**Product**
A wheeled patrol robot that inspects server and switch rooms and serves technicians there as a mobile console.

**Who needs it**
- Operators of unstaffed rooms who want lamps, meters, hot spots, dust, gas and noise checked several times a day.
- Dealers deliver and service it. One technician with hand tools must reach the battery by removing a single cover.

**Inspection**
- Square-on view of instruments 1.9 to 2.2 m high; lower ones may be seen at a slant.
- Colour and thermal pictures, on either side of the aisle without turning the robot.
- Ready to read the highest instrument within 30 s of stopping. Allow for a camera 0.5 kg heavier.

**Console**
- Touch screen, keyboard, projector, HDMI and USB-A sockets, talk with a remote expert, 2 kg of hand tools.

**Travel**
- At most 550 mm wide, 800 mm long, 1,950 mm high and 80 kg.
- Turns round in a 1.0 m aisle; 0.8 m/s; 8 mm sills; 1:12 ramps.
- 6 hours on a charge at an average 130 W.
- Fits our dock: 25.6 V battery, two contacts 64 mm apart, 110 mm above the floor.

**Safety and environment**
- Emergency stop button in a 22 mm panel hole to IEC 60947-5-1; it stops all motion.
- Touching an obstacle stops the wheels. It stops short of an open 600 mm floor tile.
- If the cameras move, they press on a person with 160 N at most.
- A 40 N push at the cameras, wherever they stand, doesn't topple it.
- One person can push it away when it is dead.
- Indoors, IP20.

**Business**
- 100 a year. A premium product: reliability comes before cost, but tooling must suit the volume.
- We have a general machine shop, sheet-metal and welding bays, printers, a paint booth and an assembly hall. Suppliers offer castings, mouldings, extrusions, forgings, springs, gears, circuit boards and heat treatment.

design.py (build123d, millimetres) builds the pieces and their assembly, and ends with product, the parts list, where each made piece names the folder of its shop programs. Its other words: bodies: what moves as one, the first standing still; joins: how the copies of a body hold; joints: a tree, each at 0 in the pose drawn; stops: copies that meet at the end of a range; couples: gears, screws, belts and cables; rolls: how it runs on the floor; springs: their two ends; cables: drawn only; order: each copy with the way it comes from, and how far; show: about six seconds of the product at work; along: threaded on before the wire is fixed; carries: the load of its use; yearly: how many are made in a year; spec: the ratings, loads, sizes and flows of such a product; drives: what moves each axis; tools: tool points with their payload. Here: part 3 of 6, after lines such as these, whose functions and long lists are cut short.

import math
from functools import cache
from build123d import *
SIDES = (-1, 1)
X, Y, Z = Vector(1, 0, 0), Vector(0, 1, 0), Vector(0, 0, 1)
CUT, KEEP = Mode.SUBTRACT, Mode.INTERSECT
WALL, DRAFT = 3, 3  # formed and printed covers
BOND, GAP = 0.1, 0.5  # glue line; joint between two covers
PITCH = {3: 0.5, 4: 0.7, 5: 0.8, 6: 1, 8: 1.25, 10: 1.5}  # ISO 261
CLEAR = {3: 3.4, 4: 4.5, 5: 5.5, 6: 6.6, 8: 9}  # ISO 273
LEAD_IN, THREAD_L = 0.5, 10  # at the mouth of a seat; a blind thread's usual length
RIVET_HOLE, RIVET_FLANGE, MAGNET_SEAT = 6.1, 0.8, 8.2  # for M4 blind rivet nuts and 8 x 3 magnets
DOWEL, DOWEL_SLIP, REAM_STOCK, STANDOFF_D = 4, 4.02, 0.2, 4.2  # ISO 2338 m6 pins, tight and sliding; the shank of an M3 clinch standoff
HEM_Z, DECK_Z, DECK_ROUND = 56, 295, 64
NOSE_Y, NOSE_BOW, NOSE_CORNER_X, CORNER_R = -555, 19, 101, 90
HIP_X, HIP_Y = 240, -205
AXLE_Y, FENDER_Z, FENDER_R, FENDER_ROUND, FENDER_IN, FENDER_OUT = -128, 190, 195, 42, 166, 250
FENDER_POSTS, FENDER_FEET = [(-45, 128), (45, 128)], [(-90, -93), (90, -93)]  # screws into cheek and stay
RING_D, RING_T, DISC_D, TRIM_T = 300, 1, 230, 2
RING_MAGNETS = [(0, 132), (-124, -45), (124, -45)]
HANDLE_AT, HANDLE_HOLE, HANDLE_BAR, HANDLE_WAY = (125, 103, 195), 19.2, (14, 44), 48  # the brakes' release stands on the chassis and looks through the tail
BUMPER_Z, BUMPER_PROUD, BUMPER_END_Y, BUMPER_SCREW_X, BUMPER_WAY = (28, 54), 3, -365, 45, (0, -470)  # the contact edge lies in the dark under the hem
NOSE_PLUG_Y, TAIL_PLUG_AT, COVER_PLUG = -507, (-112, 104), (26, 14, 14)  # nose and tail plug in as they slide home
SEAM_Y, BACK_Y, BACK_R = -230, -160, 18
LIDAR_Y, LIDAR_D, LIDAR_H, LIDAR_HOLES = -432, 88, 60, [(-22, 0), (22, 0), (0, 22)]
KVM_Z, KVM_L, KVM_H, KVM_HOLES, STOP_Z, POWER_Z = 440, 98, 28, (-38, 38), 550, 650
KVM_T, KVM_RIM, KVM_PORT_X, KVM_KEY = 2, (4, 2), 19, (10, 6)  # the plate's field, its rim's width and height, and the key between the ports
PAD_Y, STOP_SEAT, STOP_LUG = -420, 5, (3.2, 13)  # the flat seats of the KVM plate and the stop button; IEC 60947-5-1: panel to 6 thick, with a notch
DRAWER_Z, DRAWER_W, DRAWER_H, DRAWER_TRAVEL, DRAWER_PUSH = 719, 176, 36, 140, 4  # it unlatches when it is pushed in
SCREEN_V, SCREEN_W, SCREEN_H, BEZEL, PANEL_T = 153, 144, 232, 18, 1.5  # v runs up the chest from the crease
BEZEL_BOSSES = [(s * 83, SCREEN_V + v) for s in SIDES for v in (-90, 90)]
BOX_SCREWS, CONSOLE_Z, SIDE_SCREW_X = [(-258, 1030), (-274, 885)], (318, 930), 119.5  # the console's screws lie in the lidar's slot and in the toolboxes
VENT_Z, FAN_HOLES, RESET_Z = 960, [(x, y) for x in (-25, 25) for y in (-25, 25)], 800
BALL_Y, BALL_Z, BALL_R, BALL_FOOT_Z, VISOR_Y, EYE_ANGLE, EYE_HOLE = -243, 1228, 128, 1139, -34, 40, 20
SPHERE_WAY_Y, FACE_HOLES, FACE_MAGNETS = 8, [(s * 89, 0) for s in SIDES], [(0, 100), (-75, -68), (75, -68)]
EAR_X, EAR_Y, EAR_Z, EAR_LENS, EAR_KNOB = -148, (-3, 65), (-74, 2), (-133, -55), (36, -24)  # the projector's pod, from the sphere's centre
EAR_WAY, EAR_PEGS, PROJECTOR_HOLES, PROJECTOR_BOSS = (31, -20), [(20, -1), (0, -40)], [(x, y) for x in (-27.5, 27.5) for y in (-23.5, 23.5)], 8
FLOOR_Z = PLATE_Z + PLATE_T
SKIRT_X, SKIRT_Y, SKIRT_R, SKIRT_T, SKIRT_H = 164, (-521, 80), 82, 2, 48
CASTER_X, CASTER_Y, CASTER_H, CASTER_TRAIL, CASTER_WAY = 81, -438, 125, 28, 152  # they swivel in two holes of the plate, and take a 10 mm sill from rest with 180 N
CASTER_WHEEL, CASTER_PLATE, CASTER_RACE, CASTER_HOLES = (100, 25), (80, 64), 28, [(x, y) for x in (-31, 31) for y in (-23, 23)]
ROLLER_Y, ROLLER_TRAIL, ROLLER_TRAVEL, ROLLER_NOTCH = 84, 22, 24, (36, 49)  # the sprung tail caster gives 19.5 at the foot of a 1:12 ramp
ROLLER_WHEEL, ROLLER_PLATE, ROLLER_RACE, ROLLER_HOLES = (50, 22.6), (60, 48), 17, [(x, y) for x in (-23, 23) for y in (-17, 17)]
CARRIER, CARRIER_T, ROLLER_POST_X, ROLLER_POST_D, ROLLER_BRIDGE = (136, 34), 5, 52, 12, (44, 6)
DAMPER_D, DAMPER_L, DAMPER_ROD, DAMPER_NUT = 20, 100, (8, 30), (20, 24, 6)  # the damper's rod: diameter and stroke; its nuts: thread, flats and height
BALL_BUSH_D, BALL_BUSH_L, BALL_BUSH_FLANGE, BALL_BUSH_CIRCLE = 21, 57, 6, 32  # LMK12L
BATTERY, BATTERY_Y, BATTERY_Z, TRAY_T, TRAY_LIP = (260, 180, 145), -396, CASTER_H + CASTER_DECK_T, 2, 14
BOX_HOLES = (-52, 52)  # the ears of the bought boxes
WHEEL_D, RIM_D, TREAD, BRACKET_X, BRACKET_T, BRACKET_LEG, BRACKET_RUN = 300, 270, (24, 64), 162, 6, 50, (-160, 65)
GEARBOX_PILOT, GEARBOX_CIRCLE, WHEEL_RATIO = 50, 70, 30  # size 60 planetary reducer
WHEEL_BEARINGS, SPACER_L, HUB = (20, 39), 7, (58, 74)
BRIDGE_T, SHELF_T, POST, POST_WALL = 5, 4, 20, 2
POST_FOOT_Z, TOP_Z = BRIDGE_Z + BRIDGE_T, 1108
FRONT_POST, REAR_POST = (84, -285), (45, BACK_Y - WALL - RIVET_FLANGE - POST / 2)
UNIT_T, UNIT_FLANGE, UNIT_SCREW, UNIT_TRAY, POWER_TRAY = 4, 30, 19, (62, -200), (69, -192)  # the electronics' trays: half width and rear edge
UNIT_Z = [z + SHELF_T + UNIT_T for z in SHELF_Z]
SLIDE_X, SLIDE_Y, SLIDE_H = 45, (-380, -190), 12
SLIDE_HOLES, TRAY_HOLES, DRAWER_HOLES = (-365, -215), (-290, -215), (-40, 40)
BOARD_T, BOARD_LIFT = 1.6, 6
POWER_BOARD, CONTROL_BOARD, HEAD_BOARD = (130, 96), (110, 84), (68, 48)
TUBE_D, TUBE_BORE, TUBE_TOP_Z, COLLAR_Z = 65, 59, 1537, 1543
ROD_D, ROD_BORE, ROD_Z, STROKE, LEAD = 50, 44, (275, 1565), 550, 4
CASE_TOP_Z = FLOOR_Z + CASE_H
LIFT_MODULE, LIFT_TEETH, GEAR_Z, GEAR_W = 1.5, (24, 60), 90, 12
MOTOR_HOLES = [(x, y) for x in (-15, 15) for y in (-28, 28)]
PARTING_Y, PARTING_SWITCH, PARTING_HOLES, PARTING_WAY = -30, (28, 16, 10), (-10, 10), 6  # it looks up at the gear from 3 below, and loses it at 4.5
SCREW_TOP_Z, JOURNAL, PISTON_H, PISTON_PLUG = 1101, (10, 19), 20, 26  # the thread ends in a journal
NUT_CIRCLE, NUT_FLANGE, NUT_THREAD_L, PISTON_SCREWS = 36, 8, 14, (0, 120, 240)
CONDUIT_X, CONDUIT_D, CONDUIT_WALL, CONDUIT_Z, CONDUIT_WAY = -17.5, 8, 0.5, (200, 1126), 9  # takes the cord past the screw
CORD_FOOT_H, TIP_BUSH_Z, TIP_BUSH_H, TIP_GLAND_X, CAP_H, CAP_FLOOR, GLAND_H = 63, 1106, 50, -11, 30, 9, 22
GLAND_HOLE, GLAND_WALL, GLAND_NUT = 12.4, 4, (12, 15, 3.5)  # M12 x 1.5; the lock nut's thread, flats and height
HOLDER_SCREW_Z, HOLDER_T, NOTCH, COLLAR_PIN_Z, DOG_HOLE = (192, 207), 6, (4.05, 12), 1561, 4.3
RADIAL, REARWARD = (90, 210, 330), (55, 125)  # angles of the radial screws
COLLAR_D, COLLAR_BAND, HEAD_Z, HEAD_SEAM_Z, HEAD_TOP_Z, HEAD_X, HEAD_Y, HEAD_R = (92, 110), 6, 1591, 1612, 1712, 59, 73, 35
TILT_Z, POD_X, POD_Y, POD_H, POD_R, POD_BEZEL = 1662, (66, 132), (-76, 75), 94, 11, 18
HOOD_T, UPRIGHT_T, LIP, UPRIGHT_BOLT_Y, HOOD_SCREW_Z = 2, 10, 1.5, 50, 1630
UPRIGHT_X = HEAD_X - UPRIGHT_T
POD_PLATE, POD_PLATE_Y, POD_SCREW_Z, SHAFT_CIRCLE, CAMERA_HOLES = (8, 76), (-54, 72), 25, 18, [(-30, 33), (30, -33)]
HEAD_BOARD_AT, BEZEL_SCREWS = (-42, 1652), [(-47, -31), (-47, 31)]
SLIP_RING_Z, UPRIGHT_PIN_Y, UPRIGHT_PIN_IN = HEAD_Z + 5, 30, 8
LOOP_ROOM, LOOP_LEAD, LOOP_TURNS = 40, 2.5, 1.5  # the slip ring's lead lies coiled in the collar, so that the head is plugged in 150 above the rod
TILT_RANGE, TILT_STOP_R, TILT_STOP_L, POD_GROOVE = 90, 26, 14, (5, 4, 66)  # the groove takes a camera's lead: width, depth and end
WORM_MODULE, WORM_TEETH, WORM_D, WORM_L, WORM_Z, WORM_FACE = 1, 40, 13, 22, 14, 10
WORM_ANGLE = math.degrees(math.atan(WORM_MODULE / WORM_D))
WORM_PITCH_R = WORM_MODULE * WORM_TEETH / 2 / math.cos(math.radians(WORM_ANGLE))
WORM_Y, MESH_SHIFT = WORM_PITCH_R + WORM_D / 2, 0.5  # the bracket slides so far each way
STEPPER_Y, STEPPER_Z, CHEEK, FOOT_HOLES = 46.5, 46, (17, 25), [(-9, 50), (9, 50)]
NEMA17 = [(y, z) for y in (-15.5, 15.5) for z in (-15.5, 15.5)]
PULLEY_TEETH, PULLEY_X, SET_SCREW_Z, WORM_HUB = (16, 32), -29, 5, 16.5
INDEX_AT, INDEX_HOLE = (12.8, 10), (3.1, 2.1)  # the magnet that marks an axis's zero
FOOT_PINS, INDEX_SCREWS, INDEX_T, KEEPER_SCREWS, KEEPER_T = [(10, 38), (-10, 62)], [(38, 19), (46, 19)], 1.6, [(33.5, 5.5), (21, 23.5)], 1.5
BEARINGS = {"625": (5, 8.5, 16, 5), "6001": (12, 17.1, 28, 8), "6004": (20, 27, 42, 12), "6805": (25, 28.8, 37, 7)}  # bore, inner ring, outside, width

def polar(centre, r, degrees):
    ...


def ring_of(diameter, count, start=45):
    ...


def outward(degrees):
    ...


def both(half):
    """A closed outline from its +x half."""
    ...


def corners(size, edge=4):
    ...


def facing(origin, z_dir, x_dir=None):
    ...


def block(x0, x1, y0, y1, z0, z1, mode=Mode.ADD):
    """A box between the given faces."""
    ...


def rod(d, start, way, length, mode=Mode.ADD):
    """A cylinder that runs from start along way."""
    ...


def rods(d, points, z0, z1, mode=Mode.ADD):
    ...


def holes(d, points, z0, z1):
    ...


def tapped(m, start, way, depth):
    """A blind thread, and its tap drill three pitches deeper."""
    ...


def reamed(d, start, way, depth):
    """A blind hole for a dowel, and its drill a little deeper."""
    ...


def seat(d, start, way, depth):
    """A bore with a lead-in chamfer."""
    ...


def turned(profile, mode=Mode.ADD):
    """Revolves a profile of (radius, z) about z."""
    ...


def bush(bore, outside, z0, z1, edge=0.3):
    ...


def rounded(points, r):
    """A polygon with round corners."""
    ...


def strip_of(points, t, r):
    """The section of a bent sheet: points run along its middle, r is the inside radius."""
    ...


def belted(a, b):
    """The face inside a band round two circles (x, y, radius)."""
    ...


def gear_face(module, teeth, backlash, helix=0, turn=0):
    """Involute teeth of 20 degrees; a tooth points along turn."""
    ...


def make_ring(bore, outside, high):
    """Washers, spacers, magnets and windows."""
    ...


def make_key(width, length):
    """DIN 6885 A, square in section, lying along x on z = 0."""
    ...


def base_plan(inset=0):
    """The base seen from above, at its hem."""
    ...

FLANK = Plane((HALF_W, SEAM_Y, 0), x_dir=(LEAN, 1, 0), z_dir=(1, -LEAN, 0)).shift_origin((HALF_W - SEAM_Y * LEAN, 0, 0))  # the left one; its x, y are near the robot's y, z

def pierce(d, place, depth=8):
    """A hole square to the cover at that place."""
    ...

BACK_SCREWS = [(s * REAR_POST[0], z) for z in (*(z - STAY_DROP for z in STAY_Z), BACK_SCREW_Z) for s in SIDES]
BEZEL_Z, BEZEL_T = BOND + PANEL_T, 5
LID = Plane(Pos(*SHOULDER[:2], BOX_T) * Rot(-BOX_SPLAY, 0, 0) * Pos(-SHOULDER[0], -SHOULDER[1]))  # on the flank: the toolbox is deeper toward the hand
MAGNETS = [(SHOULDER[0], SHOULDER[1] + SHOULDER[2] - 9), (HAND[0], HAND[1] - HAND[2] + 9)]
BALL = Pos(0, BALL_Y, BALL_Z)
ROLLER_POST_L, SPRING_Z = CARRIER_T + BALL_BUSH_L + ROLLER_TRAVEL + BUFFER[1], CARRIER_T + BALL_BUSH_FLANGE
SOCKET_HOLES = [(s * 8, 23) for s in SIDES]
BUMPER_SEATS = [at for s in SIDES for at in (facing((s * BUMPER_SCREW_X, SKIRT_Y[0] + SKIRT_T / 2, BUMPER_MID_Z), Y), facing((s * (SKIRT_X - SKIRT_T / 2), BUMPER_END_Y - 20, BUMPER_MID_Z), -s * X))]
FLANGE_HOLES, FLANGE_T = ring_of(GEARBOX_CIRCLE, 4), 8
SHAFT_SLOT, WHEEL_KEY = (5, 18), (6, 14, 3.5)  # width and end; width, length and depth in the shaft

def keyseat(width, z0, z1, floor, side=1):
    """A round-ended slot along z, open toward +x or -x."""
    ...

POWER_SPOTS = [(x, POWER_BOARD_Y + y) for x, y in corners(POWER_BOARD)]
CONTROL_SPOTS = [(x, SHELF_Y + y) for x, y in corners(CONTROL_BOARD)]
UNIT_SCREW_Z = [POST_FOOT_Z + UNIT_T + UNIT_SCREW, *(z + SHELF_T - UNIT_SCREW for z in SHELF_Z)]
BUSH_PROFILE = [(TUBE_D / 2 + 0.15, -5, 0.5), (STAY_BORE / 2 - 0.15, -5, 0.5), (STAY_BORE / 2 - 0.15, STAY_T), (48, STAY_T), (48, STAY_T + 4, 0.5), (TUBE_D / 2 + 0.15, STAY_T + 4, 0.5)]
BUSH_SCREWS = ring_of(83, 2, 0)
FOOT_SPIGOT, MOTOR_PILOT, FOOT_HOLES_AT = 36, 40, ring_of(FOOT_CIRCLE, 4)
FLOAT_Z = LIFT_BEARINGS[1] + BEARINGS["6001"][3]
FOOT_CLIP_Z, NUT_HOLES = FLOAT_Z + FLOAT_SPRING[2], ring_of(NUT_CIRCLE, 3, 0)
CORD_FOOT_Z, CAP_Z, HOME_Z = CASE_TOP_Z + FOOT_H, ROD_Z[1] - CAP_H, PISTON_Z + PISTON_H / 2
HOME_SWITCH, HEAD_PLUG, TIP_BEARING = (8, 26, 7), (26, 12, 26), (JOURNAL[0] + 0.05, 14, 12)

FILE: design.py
def make_cord_cap():
    """Hangs in the rod's notches, under the collar. It takes the coil's pull and carries the head's plug."""
    r, ear = ROD_BORE / 2 - 0.25, NOTCH[0] - 0.4
    with BuildPart() as cap:
        turned([(GLAND_HOLE / 2, 0), (r, 0, 1), (r, CAP_H - 0.2), (r - WALL, CAP_H - 0.2), (r - WALL, CAP_FLOOR), (GLAND_HOLE / 2, CAP_FLOOR)])
        with BuildSketch(Plane.XY.offset(GLAND_WALL)):
            RegularPolygon(GLAND_NUT[1] / 2 + 0.2, 6, major_radius=False)
        extrude(amount=CAP_FLOOR, mode=CUT)
        for s in SIDES:
            rod(ear, (0, s * (r - 1), CAP_H - NOTCH[1] + ear / 2), s * Y, 3.8)
    return cap.part


def make_switch_holder():
    """Its pocket places the home switch; its screws also hold the cord foot."""
    (wide, long, high), r = HOME_SWITCH, TUBE_D / 2
    with BuildPart() as holder:
        block(-8, 8, -r - HOLDER_T, 3 - r, HOLDER_SCREW_Z[0] - 7, HOME_Z)
        block(-8, 8, -r - high - WALL, 3 - r, HOME_Z - long / 2 - WALL, HOME_Z + long / 2 + WALL)
        holes(TUBE_D, [(0, 0)], CASE_TOP_Z, DECK_Z)
        block(-wide / 2 - 0.2, wide / 2 + 0.2, -r - high - 0.15, 0, HOME_Z - long / 2 - 0.2, HOME_Z + long / 2 + 0.2, CUT)
        for d, z in ((5, HOME_Z), *((CLEAR[3], z) for z in HOLDER_SCREW_Z)):
            rod(d, (0, 0, z), -Y, TUBE_D, CUT)
    return holder.part


@cache
def make_mast_bush():
    with BuildPart() as ring:
        turned(BUSH_PROFILE)
        holes(CLEAR[4], BUSH_SCREWS, 0, 10)
    return ring.part


# ---------------------------------------------------------------- worm drive

WORM_WHEEL_R = WORM_PITCH_R + WORM_MODULE
WORM_BACKLASH, WORM_PITCH, FLAT_R = 0.04, math.pi * WORM_MODULE, 11.5
TEETH_Z = (WORM_Z - WORM_FACE / 2, WORM_Z + WORM_FACE / 2)
WORM_WHEEL_PROFILE = [(12.51, -LIP, 0.3), (14.2, -LIP), (14.2, 1), (WORM_HUB, 1, 0.3), (WORM_HUB, TEETH_Z[0]), (WORM_WHEEL_R, TEETH_Z[0]), (WORM_WHEEL_R, TEETH_Z[1]), (12.51, TEETH_Z[1], 0.3)]
WORM_SEATS = (-CHEEK[1], CHEEK[1] - LIP - BEARINGS["625"][3])
WORM_END, WORM_TIP_R, WORM_ROOT_R = PULLEY_X - 15, WORM_D / 2 + WORM_MODULE, WORM_D / 2 - 1.25 * WORM_MODULE
WORM_PROFILE = [(0, WORM_END), (2.5, WORM_END, 0.4), (2.5, WORM_SEATS[0] + 5), (4, WORM_SEATS[0] + 5), (4, -WORM_L / 2), (WORM_TIP_R, -WORM_L / 2, 1), (WORM_TIP_R, WORM_L / 2, 1),
                (4, WORM_L / 2), (4, WORM_SEATS[1]), (2.5, WORM_SEATS[1]), (2.5, WORM_SEATS[1] + 5, 0.4), (0, WORM_SEATS[1] + 5)]
WORM_GROOVE = WORM_PITCH / 2 - 2.5 * WORM_MODULE * math.tan(math.radians(20)) + 0.03  # its width at the root
WORM_SEAT, WORM_LIP, WORM_FLAT = BEARINGS["625"][2] - 0.01, 12, (2, 8)  # the flat: its height over the axis, and its length
STEPPER_PILOT, STEPPER_HOLE = 23, 3.9  # wide, so that the motor shifts to tension its belt
BRACKET_Y, BRACKET_H, CHEEK_H, FOOT_T = (17, 67), STEPPER_Z + 21, WORM_Z + 10.5, 5
FOOT_SLOTS = [(CLEAR[4], FOOT_HOLES), (DOWEL + 0.05, FOOT_PINS)]


@cache
def make_worm_wheel():
    twist = math.degrees(WORM_FACE / 2 * math.tan(math.radians(WORM_ANGLE)) / (WORM_WHEEL_R - WORM_MODULE))
    with BuildPart() as wheel:
        loft([Pos(Z=z) * gear_face(WORM_MODULE, WORM_TEETH, WORM_BACKLASH, WORM_ANGLE, 90 + s * twist) for s, z in zip(SIDES, TEETH_Z)], ruled=True)
        holes(30, [(0, 0)], *TEETH_Z)
        turned([*WORM_WHEEL_PROFILE[:4], (WORM_HUB, TEETH_Z[1]), WORM_WHEEL_PROFILE[-1]])
        rod(4, (0, 0, SET_SCREW_Z), -Y, WORM_HUB, CUT)
        rod(INDEX_HOLE[0], (*INDEX_AT, TEETH_Z[1]), -Z, INDEX_HOLE[1], CUT)
    return wheel.part


@cache
def make_worm():
    """One start, right hand, 20 degree flanks; case-hardened, and run in with its wheel under grease."""
    out = WORM_TIP_R + 0.2
    mouth = WORM_GROOVE / 2 + (out - WORM_ROOT_R) * math.tan(math.radians(20))
    section = Plane.XZ * Face(Wire.make_polygon([(WORM_ROOT_R, -WORM_GROOVE / 2), (out, -mouth), (out, mouth), (WORM_ROOT_R, WORM_GROOVE / 2)]))
    turn = Solid.sweep(section, Wire([Edge.make_helix(WORM_PITCH, WORM_PITCH, WORM_D / 2)]), is_frenet=True)
    with BuildPart() as worm:
        turned(WORM_PROFILE)
        for k in range(-4, 4):
            add(Pos(Z=k * WORM_PITCH) * turn, mode=CUT)
        block(-3, 3, -WORM_FLAT[0], -3, WORM_END, WORM_END + WORM_FLAT[1], CUT)
    return worm.part


@cache
def make_worm_bracket():
    """It slides toward the wheel on two dowels, and is screwed down with 0.06 of backlash at the wheel's tightest spot."""
    with BuildPart() as bracket:
        block(-CHEEK[1], CHEEK[1], *BRACKET_Y, 0, FOOT_T)
        block(-CHEEK[1], -CHEEK[0], *BRACKET_Y, 0, BRACKET_H)
        block(*CHEEK, *BRACKET_Y, 0, CHEEK_H)
        with BuildSketch():
            for width, spots in FOOT_SLOTS:
                with Locations(*spots):
                    SlotCenterToCenter(2 * MESH_SHIFT, width, rotation=90)
        extrude(amount=FOOT_T, mode=CUT)
        seat(WORM_SEAT, (-CHEEK[1], WORM_Y, WORM_Z), X, 2 * CHEEK[1] - LIP)
        rod(WORM_LIP, (0, WORM_Y, WORM_Z), X, CHEEK[1], CUT)
        for d, y, z in ((STEPPER_PILOT, STEPPER_Y, STEPPER_Z), *((STEPPER_HOLE, STEPPER_Y + y, STEPPER_Z + z) for y, z in NEMA17)):
            rod(d, (0, y, z), -X, CHEEK[1], CUT)
        for y, z in KEEPER_SCREWS:
            tapped(3, (-CHEEK[1], y, z), X, CHEEK[1] - CHEEK[0])
        for y, z in INDEX_SCREWS:
            rod(3, (0, y, z), X, CHEEK[1], CUT)
    return bracket.part


@cache
def make_keeper_plate():
    """Takes the worm's thrust all round the bearing's outer ring."""
    with BuildPart() as plate:
        extrude(rounded([(BRACKET_Y[0], 1.5), (38, 1.5), (38, 27.5), (BRACKET_Y[0], 27.5)], 3), KEEPER_T, dir=Z)
        holes(WORM_LIP, [(WORM_Y, WORM_Z)], 0, KEEPER_T)
        holes(CLEAR[3], KEEPER_SCREWS, 0, KEEPER_T)
    return plate.part


# ---------------------------------------------------------------- head

BASE_H, COLLAR_H, SOCKET = HEAD_SEAM_Z - HEAD_Z, HEAD_Z - COLLAR_Z - 1, ROD_Z[1] - COLLAR_Z
PAN_BEARINGS = [HEAD_SEAM_Z - LIP - k * BEARINGS["6805"][3] for k in (2, 1)]
SPINDLE_H = HEAD_SEAM_Z + TEETH_Z[1] + 4 - COLLAR_Z
COLLAR_PROFILE = [(ROD_D / 2 + 0.1, 0, 1), (COLLAR_D[0] / 2, 0, 1.5), (COLLAR_D[0] / 2, COLLAR_BAND), (COLLAR_D[1] / 2, COLLAR_H, 0.5), (14.2, COLLAR_H), (14.2, PAN_BEARINGS[0] - COLLAR_Z), (12.5, PAN_BEARINGS[0] - COLLAR_Z),
                  (12.5, SPINDLE_H, 0.6), (6.25, SPINDLE_H, 0.5), (6.25, SLIP_RING_Z - COLLAR_Z), (4.5, SLIP_RING_Z - COLLAR_Z), (4.5, COLLAR_H - 8), (LOOP_ROOM / 2, COLLAR_H - 8), (LOOP_ROOM / 2, SOCKET), (ROD_D / 2 + 0.1, SOCKET)]
SPINDLE_GROOVE, SPINDLE_FLAT_Z = (23.9, SPINDLE_H - 4, 1.3), HEAD_SEAM_Z + SET_SCREW_Z - COLLAR_Z  # for DIN 471 25
BASE_GROOVE = (38.2, PAN_BEARINGS[0] - HEAD_Z - 1.6, 1.6)  # for a snap ring SB 37, which has no lugs
BASE_POCKET, BASE_BOLTS = ((84, 40, 8), (0, -46), 16), [(a * (UPRIGHT_X + UPRIGHT_T / 2), b * UPRIGHT_BOLT_Y) for a in SIDES for b in SIDES]
SHAFT_HALF, SEAT_X = POD_X[0] + 2, HEAD_X - LIP - BEARINGS["6805"][3]
TILT_PROFILE = [(5.5, -SHAFT_HALF, 0.5), (12.5, -SHAFT_HALF, 0.5), (12.5, SEAT_X - 6), (14.2, SEAT_X - 6), (14.2, SEAT_X), (12.5, SEAT_X), (12.5, SHAFT_HALF, 0.5), (5.5, SHAFT_HALF, 0.5)]
SHAFT_DOOR, SHAFT_FLAT_Z, SHAFT_HOLES = (9, 6, 40, 0), SET_SCREW_Z - UPRIGHT_X, ring_of(SHAFT_CIRCLE, 4)
HOOD_HALF = HEAD_Y - HOOD_T / 2
HOOD_PATH = [(s * HOOD_HALF, z) for s, z in ((-1, HEAD_SEAM_Z + GAP), (-1, HEAD_TOP_Z - HOOD_T / 2), (1, HEAD_TOP_Z - HOOD_T / 2), (1, HEAD_SEAM_Z + GAP))]
HOOD_SCREWS = [facing((x, y, z), way) for x in (BASE_BOLTS[0][0], BASE_BOLTS[-1][0]) for y, z, way in ((HEAD_Y, HOOD_SCREW_Z, Y), (0, HEAD_TOP_Z, Z))]
POD_W, HEAD_SEAT, HEAD_LIP = POD_X[1] - POD_X[0], BEARINGS["6805"][2], 33
UPRIGHT_HALF, UPRIGHT_SPAN = HEAD_Y - HOOD_T, (HEAD_SEAM_Z - TILT_Z, HEAD_TOP_Z - HOOD_T - TILT_Z)
UPRIGHT_THREADS = [(4, [(y, x) for x, y in FOOT_HOLES]), (3, [(HEAD_BOARD_AT[0] + y, HEAD_BOARD_AT[1] - TILT_Z + z) for z, y in corners(HEAD_BOARD)])]
UPRIGHT_EDGE_THREADS = [(3, (0, UPRIGHT_SPAN[1], UPRIGHT_T / 2), -Y, 8), *((4, (s * UPRIGHT_BOLT_Y, UPRIGHT_SPAN[0], UPRIGHT_T / 2), Y, 11) for s in SIDES),
                        *((3, (s * UPRIGHT_HALF, HOOD_SCREW_Z - TILT_Z, UPRIGHT_T / 2), -s * X, 8) for s in SIDES)]
POD_SEAT, POD_BORE, POD_SINK = (25.05, SHAFT_HALF - POD_X[0]), 11, (6, 3.2)  # diameters and depths
POD_SCREWS = [(s * POD_SCREW_Z, POD_PLATE[0] / 2 + 0.5) for s in SIDES]
BASE_SINK, FLAT_W = (7.5, 5), 6
BASE_PINS = [(a * (UPRIGHT_X + UPRIGHT_T / 2), b * UPRIGHT_PIN_Y) for a in SIDES for b in SIDES]
TILT_STOPS = [polar((0, 0), TILT_STOP_R, 180 - s * (TILT_RANGE + 2 * math.degrees(math.asin(DOWEL / 2 / TILT_STOP_R)))) for s in SIDES]  # a pin in the left pod runs between them
UPRIGHT_PINS = [*((y, x) for x, y in FOOT_PINS), *TILT_STOPS]


def make_collar():
    """The flared collar, and the hollow pan spindle on top of it. A pin clocks it on the rod, and two dog points lock it there."""
    with BuildPart() as collar:
        turned(COLLAR_PROFILE)
        add(Pos(Z=SPINDLE_GROOVE[1]) * make_ring(SPINDLE_GROOVE[0], 30, SPINDLE_GROOVE[2]), mode=CUT)
        block(-6, 6, -FLAT_R, -14, SPINDLE_FLAT_Z - FLAT_W / 2, SPINDLE_FLAT_Z + FLAT_W / 2, CUT)
        for angle in REARWARD:
            rod(6, Z * SOCKET / 2, outward(angle), 60, CUT)
        rod(DOWEL, Z * (COLLAR_PIN_Z - COLLAR_Z), Y, 60, CUT)
    return collar.part

def make_head_base():
    with BuildPart() as base:
        block(-HEAD_X, HEAD_X, -HEAD_Y, HEAD_Y, 0, BASE_H)
        seat(HEAD_SEAT, (0, 0, 0), Z, BASE_H - LIP)
        holes(HEAD_LIP, [(0, 0)], 0, BASE_H)
        holes(BASE_GROOVE[0], [(0, 0)], BASE_GROOVE[1], sum(BASE_GROOVE[1:]))
        with BuildSketch(Plane((*BASE_POCKET[1], BASE_H))):
            RectangleRounded(*BASE_POCKET[0])
        extrude(amount=-BASE_POCKET[2], mode=CUT)
        holes(CLEAR[4], BASE_BOLTS, 0, BASE_H)
        holes(BASE_SINK[0], BASE_BOLTS, 0, BASE_SINK[1])
        for x, y in FOOT_HOLES:
            tapped(4, (x, y, BASE_H), -Z, THREAD_L)
        for spots, depth in ((FOOT_PINS, FOOT_T), (BASE_PINS, UPRIGHT_PIN_IN)):
            for x, y in spots:
                reamed(DOWEL, (x, y, BASE_H), -Z, depth)
    return base.part


@cache
def make_upright():
    """A side of the centre housing, about the tilt axis; both sides are the same piece."""
    with BuildPart() as upright:
        block(-UPRIGHT_HALF, UPRIGHT_HALF, *UPRIGHT_SPAN, 0, UPRIGHT_T)
        fillet(upright.edges().filter_by(Axis.Z).group_by(Axis.Y)[-1], HEAD_R - HOOD_T + 0.5)
        seat(HEAD_SEAT, (0, 0, 0), Z, UPRIGHT_T - LIP)
        holes(HEAD_LIP, [(0, 0)], 0, UPRIGHT_T)
        for m, spots in UPRIGHT_THREADS:
            holes(m, spots, 0, UPRIGHT_T)
        for thread in UPRIGHT_EDGE_THREADS:
            tapped(*thread)
        holes(DOWEL, UPRIGHT_PINS, 0, UPRIGHT_T)
        for s in SIDES:
            reamed(DOWEL_SLIP, (s * UPRIGHT_PIN_Y, UPRIGHT_SPAN[0], UPRIGHT_T / 2), Y, UPRIGHT_PIN_IN + 1)
    return upright.part


def make_hood():
    with BuildPart() as hood:
        extrude(Plane.YZ * strip_of(HOOD_PATH, HOOD_T, HEAD_R - HOOD_T), HEAD_X, both=True)
        for place in HOOD_SCREWS:
            pierce(CLEAR[3], place)
    return hood.part


def make_tilt_shaft():
    with BuildPart() as shaft:
        turned(TILT_PROFILE)
        keyseat(*SHAFT_DOOR)
        block(-6, 6, -FLAT_R, -14, SHAFT_FLAT_Z - FLAT_W / 2, SHAFT_FLAT_Z + FLAT_W / 2, CUT)
        for s in SIDES:
            for x, y in SHAFT_HOLES:
                tapped(3, (x, y, s * SHAFT_HALF), -s * Z, THREAD_L - 2)
    return shaft.part


@cache
def make_pod_plate():
    """The pod's inner side: z points out along the tilt axis, x to the rear."""
    t, high = POD_PLATE
    with BuildPart() as plate:
        block(*POD_PLATE_Y, -high / 2, high / 2, 0, t)
        seat(POD_SEAT[0], (0, 0, 0), Z, POD_SEAT[1])
        holes(POD_BORE, [(0, 0)], 0, t)
        holes(CLEAR[3], SHAFT_HOLES, 0, t)
        holes(POD_SINK[0], SHAFT_HOLES, t - POD_SINK[1], t)
        holes(3, CAMERA_HOLES + BEZEL_SCREWS, 0, t)
        holes(DOWEL, [(-TILT_STOP_R, 0)], 0, t)
        with BuildSketch(Plane((POD_GROOVE[2] / 2, 0, t))):
            SlotOverall(POD_GROOVE[2], POD_GROOVE[0])
        extrude(amount=-POD_GROOVE[1], mode=CUT)
        for y, z in POD_SCREWS:
            tapped(3, (POD_PLATE_Y[1], y, z), -X, THREAD_L + 1)
    return plate.part


def pod_section(x, inset=0):
    """The pod cut across at x; its outer corners are the rounder ones."""
    with BuildSketch(Plane.YZ.offset(x)) as section:
        Polygon(*both([(POD_H / 2 - inset, inset), (POD_H / 2 - inset, POD_W - inset)]), align=None)
        fillet(section.vertices().group_by(Axis.Y)[-1], POD_R - inset / 2)
        fillet(section.vertices().group_by(Axis.Y)[0], 4 + inset / 2)
    return section.sketch.face()


@cache
def make_pod_shell():
    """An extruded sleeve, open toward the pod plate."""
    seam = POD_Y[0] + POD_BEZEL
    with BuildPart() as shell:
        extrude(pod_section(seam), POD_PLATE_Y[1] - seam, dir=X)
        extrude(pod_section(seam, WALL), POD_PLATE_Y[1] - seam, dir=X, mode=CUT)
        block(*POD_Y, -POD_PLATE[1] / 2 - 0.3, POD_PLATE[1] / 2 + 0.3, 0, POD_PLATE[0], CUT)
    return shell.part


@cache
def make_pod_cap():
    """The pod's back."""
    with BuildPart() as cap:
        extrude(Plane.YZ.to_local_coords(pod_section(0)), POD_Y[1] - POD_PLATE_Y[1], dir=Z)
        holes(CLEAR[3], POD_SCREWS, 0, WALL)
    return cap.part


POD_RIM, MASK_T, WINDOW_D = 4.5, 9, 44


@cache
def make_pod_bezel():
    """Screwed to the pod plate by two lugs, so that the shell slides off behind it."""
    seam = POD_Y[0] + POD_BEZEL - BOND
    with BuildPart() as bezel:
        extrude(pod_section(POD_Y[0]), seam - POD_Y[0], dir=X)
        fillet(bezel.faces().sort_by(Axis.X)[0].edges(), 2)
        extrude(pod_section(seam - 3, WALL + 0.3), 6, dir=X)
        block(seam, POD_PLATE_Y[0] - 0.3, -POD_PLATE[1] / 2, POD_PLATE[1] / 2, 0, WALL + 1)
        extrude(pod_section(POD_Y[0], POD_RIM), MASK_T + 1, dir=X, mode=CUT)
        extrude(pod_section(POD_Y[0], 6), POD_BEZEL + 4, dir=X, mode=CUT)
        for x, y in BEZEL_SCREWS:
            block(POD_Y[0] + MASK_T + 2, x + 5, 0.8 * y, math.copysign(POD_H / 2 - 5, y), POD_PLATE[0], POD_PLATE[0] + 4)
        holes(CLEAR[3], BEZEL_SCREWS, POD_PLATE[0], POD_PLATE[0] + 4)
    return bezel.part


@cache
def make_pod_mask():
    """The dark face of a pod, dished toward its window."""
    with BuildPart() as mask:
        extrude(pod_section(POD_Y[0] + 1, POD_RIM + 0.25), MASK_T, dir=X)
        with Locations(facing((POD_Y[0] + 1, 0, POD_W / 2), X)):
            Cone(WINDOW_D / 2 + 4, WINDOW_D / 2 - 2, 5, align=(Align.CENTER, Align.CENTER, Align.MIN), mode=CUT)
        rod(WINDOW_D - 4, (POD_Y[0], 0, POD_W / 2), X, 20, CUT)
        rod(WINDOW_D + 0.5, (POD_Y[0] + MASK_T - 1, 0, POD_W / 2), X, 5, CUT)
    return mask.part


@cache
def make_speaker_grille():
    """A shallow dome."""
    r, edge, high = 16, 1.5, 5
    with BuildPart() as grille:
        with BuildSketch(Plane.XZ):
            with BuildLine():
                Polyline((0, high), (0, 0), (r, 0), (r, edge))
                TangentArc((0, high), (r, edge), tangent=(1, 0))
            make_face()
        revolve(axis=Axis.Z)
        holes(1.5, [(0, 0), *ring_of(11, 6), *ring_of(21, 10)], 0, high)
    return grille.part


# ---------------------------------------------------------------- circuit boards

def bare_board(size):
    with BuildPart() as board:
        with BuildSketch():
            RectangleRounded(*size, 2)
        extrude(amount=BOARD_T)
        holes(3.2, corners(size), 0, BOARD_T)
    return board.part


def make_power_board():
    return bare_board(POWER_BOARD)


def make_control_board():
    return bare_board(CONTROL_BOARD)


def make_head_board():
    return bare_board(HEAD_BOARD)


# ---------------------------------------------------------------- bought units, by their outer sizes

def square(size, corner, z0, z1):
    with BuildSketch(Plane.XY.offset(z0)) as face:
        Rectangle(size, size)
        chamfer(face.vertices(), corner)
    extrude(face.sketch, z1 - z0, dir=Z)


def revolved(profile):
    with BuildPart() as part:
        turned(profile)
    return part.part


GEARBOX_Z, MOTOR_Z, BRAKE_Z, ENCODER_Z = -66, -121, -143, -156  # where each ends, along the axle


@cache
def make_wheel_gearbox():
    with BuildPart() as case:
        square(60, 2, -BRACKET_T - 14, -BRACKET_T)
        square(60, 4, GEARBOX_Z, GEARBOX_Z + 12)
        rods(58, [(0, 0)], GEARBOX_Z, -BRACKET_T)
        rods(GEARBOX_PILOT - 0.04, [(0, 0)], -BRACKET_T, -3)
        holes(17.1, [(0, 0)], GEARBOX_Z, 0)
        holes(44.2, [(0, 0)], -40.2, -26)
        holes(5, FLANGE_HOLES, -BRACKET_T - 14, -BRACKET_T)
    return case.part


@cache
def make_gearbox_output():
    with BuildPart() as shaft:
        turned([(0, -40), (22, -40), (22, -26.2), (8.5, -26.2), (8.5, -3), (7, -3), (7, 19, 0.5), (0, 19)])
        add(facing((4, 0, 10), X, Z) * make_key(5, 14))
    return shaft.part


@cache
def make_wheel_stator():
    with BuildPart() as stator:
        square(60, 7, MOTOR_Z, GEARBOX_Z)
        block(-14, 14, 29, 44, GEARBOX_Z - 38, GEARBOX_Z - 18)  # socket
        holes(8.1, [(0, 0)], MOTOR_Z, GEARBOX_Z)
        holes(33, [(0, 0)], MOTOR_Z + 6, GEARBOX_Z - 6)
    return stator.part


@cache
def make_wheel_rotor():
    return revolved([(0, ENCODER_Z + 5), (4, ENCODER_Z + 5), (4, MOTOR_Z + 6.2), (16, MOTOR_Z + 6.2), (16, GEARBOX_Z - 6.2), (4, GEARBOX_Z - 6.2), (4, -40.2), (0, -40.2)])


@cache
def make_wheel_brake():
    with BuildPart() as brake:
        turned(bush(8.5, 56, BRAKE_Z, MOTOR_Z, 1))
        block(-8, 8, 26, 38, BRAKE_Z + 4, MOTOR_Z - 4)  # socket
        block(-20, 20, -36, -26, BRAKE_Z + 6, MOTOR_Z - 6)  # hand release, which takes its cable from either side
    return brake.part


@cache
def make_wheel_encoder():
    with BuildPart() as encoder:
        turned([(0, ENCODER_Z), (22, ENCODER_Z, 2), (22, BRAKE_Z), (5, BRAKE_Z), (5, ENCODER_Z + 4), (0, ENCODER_Z + 4)])
        block(-8, 8, 20, 31, ENCODER_Z + 2, BRAKE_Z - 2)  # socket
    return encoder.part


@cache
def make_wheel():
    """The cast centre, with a keyway to DIN 6885."""
    rim, web = RIM_D / 2 - 6, TREAD[1] - 6
    with BuildPart() as wheel:
        turned([(10, HUB[0], 0.6), (rim, web), (rim, TREAD[0], 1), (RIM_D / 2, TREAD[0]), (RIM_D / 2, TREAD[1]), (40, TREAD[1]), (19, HUB[1]), (10, HUB[1], 0.6)])
        block(0, 12.8, -WHEEL_KEY[0] / 2, WHEEL_KEY[0] / 2, *HUB, CUT)
        holes(58, ring_of(156, 6, 30), *HUB)
    return wheel.part


@cache
def make_tyre():
    with BuildPart() as tyre:
        add(Pos(Z=TREAD[0]) * make_ring(RIM_D, WHEEL_D, TREAD[1] - TREAD[0]))
        fillet(tyre.edges().filter_by(GeomType.CIRCLE).sort_by(SortBy.RADIUS)[-2:], 6)
    return tyre.part


CASTER_AXLE, ROLLER_AXLE = (CASTER_TRAIL, CASTER_WHEEL[0] / 2 - CASTER_H), (ROLLER_TRAIL, ROLLER_WHEEL[0] / 2 - FLOOR_Z)


def make_caster_plate(size, m, spots, race):
    with BuildPart() as plate:
        block(-size[0] / 2, size[0] / 2, -size[1] / 2, size[1] / 2, -3, 0)
        holes(CLEAR[m], spots, -3, 0)
        turned([(0, -3), (race - 7, -3), (race - 7, -6), (race - 4, -6), (race - 4, -8), (0, -8)])
    return plate.part


def make_caster_fork(axle, tread, race):
    r, inside = race - 4, tread / 2 + 0.2
    with BuildPart() as fork:
        turned([(r - 2.9, -3.05), (race, -3.05), (race, -11), (0, -11), (0, -8.05), (r + 0.1, -8.05), (r + 0.1, -5.9), (r - 2.9, -5.9)])
        for s in SIDES:
            extrude(Plane.YZ.offset(s * inside) * belted((0, -10 - r, r), (*axle, 8)), 3, dir=s * X)
        block(-inside - 3, inside + 3, -r, r, -16, -10)
        rod(8, (-inside - 4, *axle), X, 2 * inside + 8)
    return fork.part


DAMPER_Z = CARRIER_T + DAMPER_ROD[1]


def make_damper():
    """Threaded all along. It resists the tail's sinking, and lets the caster follow the floor down freely."""
    with BuildPart() as body:
        turned([(0, DAMPER_Z), (DAMPER_D / 2, DAMPER_Z, 1), (DAMPER_D / 2, DAMPER_Z + DAMPER_L, 1), (0, DAMPER_Z + DAMPER_L)])
        holes(DAMPER_ROD[0] + 0.06, [(0, 0)], DAMPER_Z, DAMPER_Z + 20 + DAMPER_ROD[1])
    return body.part


def make_damper_rod():
    return revolved([(0, 0.5), (3, 0.5, 0.5), (3, CARRIER_T), (DAMPER_ROD[0] / 2, CARRIER_T), (DAMPER_ROD[0] / 2, DAMPER_Z + 20), (0, DAMPER_Z + 20)])


BUMPER_THREADS = [(at * Pos(Z=-SKIRT_T), at * Pos(Z=-SKIRT_T - 8)) for at in BUMPER_SEATS]


def make_bumper():
    """Foam on an aluminium back, cut to the nose's outline."""
    with BuildPart() as bumper:
        extrude(Pos(Z=BUMPER_Z[0]) * base_plan(-BUMPER_PROUD), BUMPER_Z[1] - BUMPER_Z[0], dir=Z)
        fillet(bumper.edges().filter_by(Plane.XY), 4)
        block(-HIP_X, HIP_X, 2 * NOSE_Y, BUMPER_END_Y, *BUMPER_Z, KEEP)
        extrude(rounded(both([(SKIRT_X + SKIRT_T / 2, SKIRT_Y[0] - SKIRT_T / 2), (SKIRT_X + SKIRT_T / 2, 0)]), SKIRT_R + SKIRT_T), HEM_Z, dir=Z, mode=CUT)
        for mouth, floor in BUMPER_THREADS:
            rod(4, mouth.position, floor.position - mouth.position, 8, CUT)
    return bumper.part


@cache
def make_cover_plug():
    """Its tapered nose finds the socket, whose insert floats by 1 mm."""
    wide, long, high = COVER_PLUG
    with BuildPart() as plug:
        block(-wide / 2, wide / 2, -long, 0, 2, 2 + high)
        block(-wide / 2 + 3, wide / 2 - 3, 0, 9, 5, high - 1)
        chamfer(plug.faces().sort_by(Axis.Y)[-1].edges(), 2)
    return plug.part


@cache
def make_cover_socket():
    wide, _, high = COVER_PLUG
    with BuildPart() as socket:
        block(-wide / 2, wide / 2, 0.5, 18, 0, high + 4)
        block(-wide / 2, wide / 2, 0.5, 28, 0, 3)
        block(-wide / 2 + 2.8, wide / 2 - 2.8, 0, 10, 4.8, high - 0.8, CUT)
        holes(CLEAR[3], SOCKET_HOLES, 0, 3)
    return socket.part


@cache
def make_ball_bush():
    with BuildPart() as unit:
        square(32, 2, 0, BALL_BUSH_FLANGE)
        rods(BALL_BUSH_D, [(0, 0)], 0, BALL_BUSH_L)
        holes(ROLLER_POST_D + 0.04, [(0, 0)], 0, BALL_BUSH_L)
        holes(CLEAR[4], ring_of(BALL_BUSH_CIRCLE, 4), 0, BALL_BUSH_FLANGE)
        holes(7.5, ring_of(BALL_BUSH_CIRCLE, 4), BALL_BUSH_FLANGE - 4.1, BALL_BUSH_FLANGE)
    return unit.part


@cache
def make_roller_post():
    r = ROLLER_POST_D / 2
    with BuildPart() as post:
        turned([(0, 0), (r, 0, 0.5), (r, ROLLER_POST_L, 0.5), (0, ROLLER_POST_L)])
        tapped(6, (0, 0, 0), Z, 14)
        tapped(6, (0, 0, ROLLER_POST_L), -Z, 14)
    return post.part


@cache
def make_caster_wheel(d, tread):
    return revolved([(4.05, -tread / 2), (d / 2, -tread / 2, 2.5), (d / 2, tread / 2, 2.5), (4.05, tread / 2)])


@cache
def make_grommet(hole, length):
    r = hole / 2
    return revolved([(r - 3, -length, 0.5), (r + 0.2, -length, 1), (r + 0.2, 0), (r + 2.5, 0), (r + 2.5, 2, 1), (r - 3, 2, 1)])


@cache
def make_rivet_nut():
    """M4, flat head; the bulge that setting raises behind the wall is left out."""
    return revolved([(2, -10.2), (3, -10.2, 0.3), (3, -4), (RIVET_HOLE / 2, -3.5), (RIVET_HOLE / 2, 0), (4.5, 0), (4.5, RIVET_FLANGE), (2.2, RIVET_FLANGE), (2.2, -4), (2, -4)])


def make_battery():
    with BuildPart() as pack:
        block(-BATTERY[0] / 2, BATTERY[0] / 2, -BATTERY[1] / 2, BATTERY[1] / 2, 0, BATTERY[2])
        fillet(pack.edges().filter_by(Axis.Z), 6)
        block(0, BATTERY[0] / 2 + 16, 50, 80, BATTERY[2] - 50, BATTERY[2] - 25)  # the socket of its leads, in reach once the nose is off
    return pack.part


SOCKET_H = 18


@cache
def make_box(width, depth, high, rows=(0,), fins=0, aerials=0):
    """An electronic unit with a mounting flange along x, and a row of sockets toward +y."""
    with BuildPart() as box:
        block(BOX_HOLES[0] - 6, BOX_HOLES[1] + 6, -depth / 2, depth / 2, 0, 2)
        block(-width / 2, width / 2, -depth / 2, depth / 2, 0, high)
        block(-33, 33, 0, depth / 2 + 10, 4, SOCKET_H)
        holes(CLEAR[4], [(x, y) for x in BOX_HOLES for y in rows], 0, 2)
        for k in range(fins):
            x = (k - (fins - 1) / 2) * (width - 8) / fins
            block(x - 2.5, x + 2.5, -depth / 2, depth / 2, high - 7, high, CUT)
        if aerials:
            rods(9, [(s * (width / 2 - 8), 0) for s in SIDES], high, high + aerials)
    return box.part


@cache
def make_slide_rail():
    with BuildPart() as rail:
        block(-13.5, 13.5, *SLIDE_Y, 0, SLIDE_H - 1)
        block(-9.6, 9.6, SLIDE_Y[0], SLIDE_Y[1] - 2, 4, SLIDE_H, CUT)
        block(-11.6, 11.6, SLIDE_Y[0], SLIDE_Y[1] - 2, 5.9, 9.1, CUT)
        block(4.9, 8.1, SLIDE_Y[1] - 8 - DRAWER_PUSH - DRAWER_TRAVEL, SLIDE_Y[1] - 2, 2, 4, CUT)
        holes(4, [(0, y) for y in SLIDE_HOLES], 0, 4)
    return rail.part


@cache
def make_slide_runner():
    end = SLIDE_Y[1] - 2 - DRAWER_PUSH
    with BuildPart() as runner:
        block(-9.5, 9.5, SLIDE_Y[0], end, 4.3, SLIDE_H)
        block(-11.5, 11.5, SLIDE_Y[0], end, 6, 9)
        block(5, 8, end - 6, end, 2.2, 5)
        holes(4, [(0, y) for y in TRAY_HOLES], 0, SLIDE_H)
    return runner.part


def make_keyboard():
    with BuildPart() as keyboard:
        with BuildSketch():
            RectangleRounded(136, 100, 5)
        extrude(amount=9)
        with BuildSketch(Plane((0, 18, 9))):
            with GridLocations(12.5, 12.5, 10, 4):
                Rectangle(10, 10)
            with Locations((0, -48)):
                Rectangle(60, 32)
        extrude(amount=2)
    return keyboard.part


def make_main_display():
    with BuildPart() as display:
        block(-SCREEN_W / 2 - 6, SCREEN_W / 2 + 6, SCREEN_V - SCREEN_H / 2 - 12, SCREEN_V + SCREEN_H / 2 + 10, -WALL - 10, -WALL)
        block(-SCREEN_W / 2 - 1, SCREEN_W / 2 + 1, SCREEN_V - SCREEN_H / 2 - 1, SCREEN_V + SCREEN_H / 2 + 1, -WALL, BEZEL_Z - 0.5)
        for x, v in BEZEL_BOSSES:
            block(x - 7, x + 7, v - 7, v + 7, -WALL - 2, -WALL)
        holes(3.2, BEZEL_BOSSES, -WALL - 2, -WALL)
    return display.part


def make_face_display():
    with BuildPart() as display:
        block(-82, 82, -50, 50, 0, 7)
        block(-95, 95, -8, 8, 0, 2)
        holes(CLEAR[4], FACE_HOLES, 0, 2)
    return display.part


@cache
def make_round_unit(flange, high, body, length, lens=0):
    """A part that sits in a round hole on its flange: sensors, speakers and lenses."""
    face = [(lens / 2, high), (lens / 2, high - 0.8), (0, high - 0.8)] if lens else [(0, high)]
    return revolved([(0, -length), (body / 2, -length, 0.5), (body / 2, 0), (flange / 2, 0), (flange / 2, high, 0.6), *face])


def make_lidar():
    """Its window is the lower cone. It scans 30 above its foot, in the slot, whose ends leave it 250 degrees."""
    with BuildPart() as lidar:
        turned([(0, 0), (37, 0), (37, 7, 1), (34, 7), (34, 10), (37, 10), (37, 22, 2), (31, 22), (37, 38), (38.5, 38), (LIDAR_D / 2, LIDAR_H - 6), (LIDAR_D / 2, LIDAR_H, 2), (0, LIDAR_H)])
        holes(10, ring_of(76, 4), 12, 22)  # the notches of its case screws
        holes(3, LIDAR_HOLES, 0, 7)
    return lidar.part


def make_kvm_sockets():
    with BuildPart() as sockets:
        block(-28, 28, -8, 8, -36, -0.2)
        block(-44, 44, -9, 9, -24, -18)
        holes(3, [(x, 0) for x in KVM_HOLES], -24, -18)
        block(-KVM_PORT_X - 7, -KVM_PORT_X + 7, -2.3, 2.3, -9, 0, CUT)  # HDMI type A
        block(KVM_PORT_X - 6.2, KVM_PORT_X + 6.2, -2.6, 2.6, -9, 0, CUT)  # USB type A
        with BuildSketch(Plane.XY.offset(-1)):
            RectangleRounded(*KVM_KEY, 1)
        extrude(amount=KVM_T + 2)
    return sockets.part


def make_stop_button():
    with BuildPart() as button:
        turned([(0, -45), (11, -45, 1), (11, 0), (15, 0), (15, 11, 1), (11, 11), (11, 15), (17, 15), (17, 25, 3), (0, 25)])
        block(0.2 - STOP_LUG[0] / 2, STOP_LUG[0] / 2 - 0.2, 0, STOP_LUG[1] - 0.4, -3, 0)
    return button.part


def make_brake_handle():
    with BuildPart() as handle:
        turned([(0, -48), (9.5, -48, 1), (9.5, 0), (13, 0), (13, 4, 1), (4, 4), (4, 30), (0, 30)])
        rod(HANDLE_BAR[0], (0, -HANDLE_BAR[1] / 2, 30), Y, HANDLE_BAR[1])
    return handle.part


def make_projector():
    """On four ears; its blower draws the air from below over the light engine's heat sink."""
    with BuildPart() as module:
        block(-32, 32, -28, 28, 1, 14)
        for x, y in PROJECTOR_HOLES:
            for z0, z1 in ((1, PROJECTOR_BOSS), (PROJECTOR_BOSS + 2, 14)):
                block(x - 4.5, x + 4.5, y - 4.5, y + 4.5, z0, z1, CUT)
        holes(3.2, PROJECTOR_HOLES, 0, 14)
        block(-23, 5, -18, 10, 14, 21)
        holes(20, [(-9, -4)], 18, 21)
    return module.part


@cache
def make_power_button():
    return revolved([(0, -32), (9.5, -32, 1), (9.5, 0), (12.5, 0), (12.5, 3, 1), (11, 3), (11, 13, 2), (0, 13)])


@cache
def make_fan(size, thick, bore, spots):
    with BuildPart() as fan:
        square(size, 2, 0, thick)
        holes(size - 3, [(0, 0)], 0, thick)
        rods(0.42 * size, [(0, 0)], 0, thick)
        with PolarLocations(0, 3, 10, 180):
            with Locations((0, 0, thick / 2)):
                Box(size - 2, 0.1 * size, 1, rotation=(30, 0, 0))
        holes(bore, spots, 0, thick)
    return fan.part


@cache
def make_brick(x, y, z):
    with BuildPart() as brick:
        block(-x / 2, x / 2, -y / 2, y / 2, 0, z)
    return brick.part


def make_lead_screw():
    with BuildPart() as screw:
        collar = CASE_TOP_Z + FLOAT_Z
        turned([(0, GEAR_Z - 11.5), (5, GEAR_Z - 11.5, 0.8), (5, GEAR_Z + 0.5), (6, GEAR_Z + 0.5), (6, collar), (8, collar), (8, SCREW_TOP_Z, 1.5),
                (JOURNAL[0] / 2, SCREW_TOP_Z), (JOURNAL[0] / 2, SCREW_TOP_Z + JOURNAL[1], 0.8), (0, SCREW_TOP_Z + JOURNAL[1])])
        keyseat(4, GEAR_Z + 1, GEAR_Z + 11, 3.5)
    return screw.part


def make_lift_nut():
    """The conduit passes its flange."""
    with BuildPart() as nut:
        rods(48, [(0, 0)], -NUT_FLANGE, 0)
        rods(25, [(0, 0)], -35, 0)
        holes(16.06, [(0, 0)], -35, 0)
        holes(CLEAR[4], NUT_HOLES, -NUT_FLANGE, 0)
        holes(CONDUIT_WAY, [(CONDUIT_X, 0)], -NUT_FLANGE, 0)
    return nut.part


def make_parting_switch():
    with BuildPart() as switch:
        add(make_brick(*PARTING_SWITCH))
        for d, z in ((CLEAR[3], 0), (6, PARTING_SWITCH[2] - 4)):
            holes(d, [(x, 0) for x in PARTING_HOLES], z, PARTING_SWITCH[2])
    return switch.part


LIFT_MOTOR_H = 142


def make_lift_motor():
    with BuildPart() as motor:
        block(-23, 23, -35, 35, 0, 5)
        turned([(4.05, -3), (MOTOR_PILOT / 2 - 0.02, -3, 0.5), (MOTOR_PILOT / 2 - 0.02, 0), (21, 0), (21, 48), (22, 48), (22, LIFT_MOTOR_H - 16), (18, LIFT_MOTOR_H - 16),
                (18, LIFT_MOTOR_H, 2), (0, LIFT_MOTOR_H), (0, 40), (4.05, 40)])
        holes(8.1, [(0, 0)], -3, 40)
        holes(CLEAR[4], MOTOR_HOLES, 0, 5)
    return motor.part


def make_lift_motor_shaft():
    with BuildPart() as shaft:
        turned([(0, -27), (3.99, -27, 0.5), (3.99, 39.9), (0, 39.9)])
        block(3.5, 5, -4, 4, -27, -4, CUT)
    return shaft.part


@cache
def make_stepper():
    """NEMA 17, 34 long, with an encoder cap; its face is at z = 0, its shaft points to +z."""
    with BuildPart() as case:
        square(42, 4, -34, 0)
        turned([(0, -44), (15, -44, 1), (15, -34), (11, -34), (11, 2, 0.3), (0, 2)])
        holes(5.06, [(0, 0)], -40, 2)
        holes(22.4, [(0, 0)], -28, -6)
        holes(3, NEMA17, -5.5, 0)
    return case.part


@cache
def make_stepper_rotor():
    with BuildPart() as rotor:
        turned([(0, -39), (2.5, -39), (2.5, -27.9), (11, -27.9), (11, -6.1), (2.5, -6.1), (2.5, 26, 0.3), (0, 26)])
        block(2, 3, -3, 3, 10, 26, CUT)
    return rotor.part


def belt_r(teeth):
    return teeth / math.pi - 0.25  # GT2: 2 mm pitch


@cache
def make_pulley(teeth):
    r = belt_r(teeth)
    with BuildPart() as pulley:
        turned([(2.51, 0), (r + 2, 0), (r + 2, 1), (r, 1), (r, 8), (r + 2, 8), (r + 2, 9), (6.5, 9), (6.5, 15, 0.3), (2.51, 15)])
        rod(3, (0, 0, 12), X, 7, CUT)
    return pulley.part


@cache
def make_belt():
    band = lambda grow: Plane.YZ.offset(PULLEY_X - 1.5) * belted((WORM_Y, WORM_Z, belt_r(PULLEY_TEETH[1]) + grow), (STEPPER_Y, STEPPER_Z, belt_r(PULLEY_TEETH[0]) + grow))
    with BuildPart() as belt:
        extrude(band(0.9), 6, dir=-X)
        extrude(band(0), 6, dir=-X, mode=CUT)
    return belt.part


@cache
def make_index_switch():
    """In the worm drive's coordinates: it reaches from the bracket over the wheel's magnet."""
    with BuildPart() as switch:
        block(11.5, CHEEK[1], BRACKET_Y[0] - 8, BRACKET_Y[0] - 0.3, TEETH_Z[1] + 1.7, CHEEK_H)
        block(CHEEK[1], CHEEK[1] + INDEX_T, BRACKET_Y[0] - 8, INDEX_SCREWS[1][0] + 4, WORM_Z, CHEEK_H)
        for y, z in INDEX_SCREWS:
            rod(3.2, (CHEEK[1], y, z), X, INDEX_T, CUT)
    return switch.part


def make_slip_ring():
    return revolved([(0, 0), (6.2, 0, 0.4), (6.2, 20, 0.4), (3.55, 20), (3.55, 16), (4.55, 16), (4.55, 6), (0, 6)])


def make_slip_ring_rotor():
    return revolved([(0, 6.05), (4.5, 6.05), (4.5, 15.95), (3.5, 15.95), (3.5, 26), (0, 26)])


ZOOM_CAMERA, THERMAL_CAMERA = (56, 52, 46), (46, 20, 42)


@cache
def make_camera(wide, back, lens):
    """A camera core on its sled, in the pod's coordinates."""
    floor = POD_PLATE[0]
    with BuildPart() as camera:
        block(-38, 38, -37, 37, floor, floor + 2)
        block(-36, back, -wide / 2, wide / 2, floor, POD_W - floor - 1)
        rod(lens, (-52, 0, POD_W / 2), X, 17)
        block(back, back + 4, -7, 7, 28, 38)  # socket
        holes(CLEAR[3], CAMERA_HOLES, floor, floor + 2)
    return camera.part


# ---------------------------------------------------------------- assembly

def over(spots, z):
    return [Pos(x, y, z) for x, y in spots]


def under(spots, z):
    return [Location((x, y, z), (180, 0, 0)) for x, y in spots]


def radial(angles, r, z):
    return [facing(outward(angle) * r + Z * z, outward(angle)) for angle in angles]


def made(material, finish):
    return {"material": material, "finish": finish}


def bought(name, grams=None, finish=None, **more):
    return {"bought": name, **({"grams": grams, "finish": finish} if grams else {}), **more}


def clip(size, grams):
    return bought(f"circlip {size}", grams, "blackened steel", material="spring steel", flexible=True)


def female(d, spots, z0, z1, pitch=None):
    return [{"male": False, "d": d, "pitch": pitch or PITCH[d], "from": [x, y, z0], "to": [x, y, z1]} for x, y in spots]


def male(d, pitch, z0, z1):
    return [{"male": True, "d": d, "pitch": pitch, "from": [0, 0, z0], "to": [0, 0, z1]}]


STEEL, AL, SHEET_AL, POM, ABS = "mild steel S235", "aluminium 6061-T6", "aluminium 5052-H32", "acetal (POM)", "ABS V0"
WHITE, GREY, GREEN, BLACK, DARK = "#f1f0ea paint", "#555557 paint", "#3d6a42 paint", "black paint", "#2b2b2d plastic"
ALU, ANODISED, ZINC = "aluminium", "dark grey paint", "zinc steel"
CASTER, ANTI_TIP = "swivel caster 100 mm, 125 high, 100 kg, polyurethane tread", "swivel caster 50 mm, 77 high, 80 kg"
DAMPER = "hydraulic damper M20 x 1.5, stroke 30, 6 N s/mm in, free out, M6 rod end"
GEARMOTOR = "planetary reducer 30:1 and BLDC motor 24 V 150 W, spring brake 0.3 Nm with hand release, encoder"
DRIVE_WHEEL = "drive wheel 300 x 40, polyurethane on a cast aluminium centre, bore 20 with keyway"
LIFT_MOTOR = "geared DC motor 24 V 60 W, 1125 rpm, 0.5 Nm, with encoder and thermal link"
SCREW_SET = "lead screw Tr16 x 4 with bronze flange nut, machined ends"
STEPPER = "stepper motor NEMA 17, 0.28 Nm, 1.0 A, with magnetic encoder"
SLIDE = "push-to-open ball slide 190 mm with latch, 4 mm overtravel and end stops"
SLIP_RING = "capsule slip ring 12.4 mm, 12 ways, 2 A, Ethernet"

HERE = [Location()]
FENDER_FACES = [facing((s * (FENDER_OUT - TRIM_T + 0.05), AXLE_Y, FENDER_Z), s * X, s * Y) for s in SIDES]
FENDER_SCREWS = [facing((s * (FENDER_OUT - TRIM_T), AXLE_Y + y, FENDER_Z + z), s * X) for s in SIDES for y, z in FENDER_POSTS + FENDER_FEET]
RING_SEATS = [facing((s * (FENDER_OUT - TRIM_T), AXLE_Y + y, FENDER_Z + z), -s * X) for s in SIDES for y, z in RING_MAGNETS]
FRONT_NUTS = [at for s in SIDES for at in (facing((s * FRONT_POST[0], FRONT_POST[1] - POST / 2, CONSOLE_Z[0]), -Y), facing((s * (FRONT_POST[0] + POST / 2), FRONT_POST[1], CONSOLE_Z[1]), s * X))]

REAR_NUTS = [facing((x, REAR_POST[1] + POST / 2, z), Y) for x, z in sorted(BACK_SCREWS)]
TRAY_NUTS = [facing((s * FRONT_POST[0], FRONT_POST[1] - POST / 2, z), -Y) for z in UNIT_SCREW_Z for s in SIDES]
RIVET_NUT = bought("blind rivet nut M4, flat head", 1.2, ZINC, threads=female(4, [(0, 0)], -4, -10.2))
KVM, STOP = (facing((0, PAD_Y, z), -Y, X) for z in (KVM_Z, STOP_Z))
BOARD_SEATS = over(POWER_SPOTS, POST_FOOT_Z + UNIT_T) + over(CONTROL_SPOTS, UNIT_Z[2])
RESET = facing((0, BACK_Y, RESET_Z), Y)
PANEL_NUT = bought("panel nut M19 x 1", 3, ZINC, threads=female(19, [(0, 0)], 0, 3, 1))
MAGNET_SEATS = [facing((s * at.origin.X, at.origin.Y, at.origin.Z), (s * at.z_dir.X, at.z_dir.Y, at.z_dir.Z))
                for s in SIDES for at in (Plane(FLANK.location * LID.location * Pos(spot)) for spot in MAGNETS)]
FACE = BALL * facing((0, VISOR_Y, 0), -Y, X)
PROJECTOR_LENS = BALL * facing((EAR_LENS[0], EAR_Y[0], EAR_LENS[1]), -Y)
WORM_DRIVES = [Pos(Z=HEAD_SEAM_Z), facing((-UPRIGHT_X, 0, TILT_Z), X, Z)]  # pan, tilt
WORM_BEARINGS = [at * facing((x, WORM_Y, WORM_Z), X) for at in WORM_DRIVES for x in WORM_SEATS]
KEEPERS = [at * Plane.YZ.offset(-CHEEK[1] - KEEPER_T).location for at in WORM_DRIVES]
STEPPERS = [at * facing((-CHEEK[0], STEPPER_Y, STEPPER_Z), -X, Z) for at in WORM_DRIVES]
PULLEYS = [at * facing((PULLEY_X, *spot), -X, way) for at in WORM_DRIVES for spot, way in (((STEPPER_Y, STEPPER_Z), Z), ((WORM_Y, WORM_Z), Z))]
PULLEY_THREAD = [{"male": False, "d": 3, "pitch": 0.5, "from": [6.5, 0, 12], "to": [2.5, 0, 12]}]
HEAD_BEARINGS = [*(Pos(Z=z) for z in PAN_BEARINGS), *(facing((s * SEAT_X, 0, TILT_Z), s * X) for s in SIDES)]
HEAD_BOARD_SEAT = facing((UPRIGHT_X, *HEAD_BOARD_AT), -X, Z)
PODS = [facing((s * POD_X[0], 0, TILT_Z), s * X, Y) for s in SIDES]
POD_CAPS = [at * Plane.YZ.offset(POD_PLATE_Y[1]).location for at in PODS]
WINDOW = facing((POD_Y[0] + MASK_T - 1, 0, POD_W / 2), X)
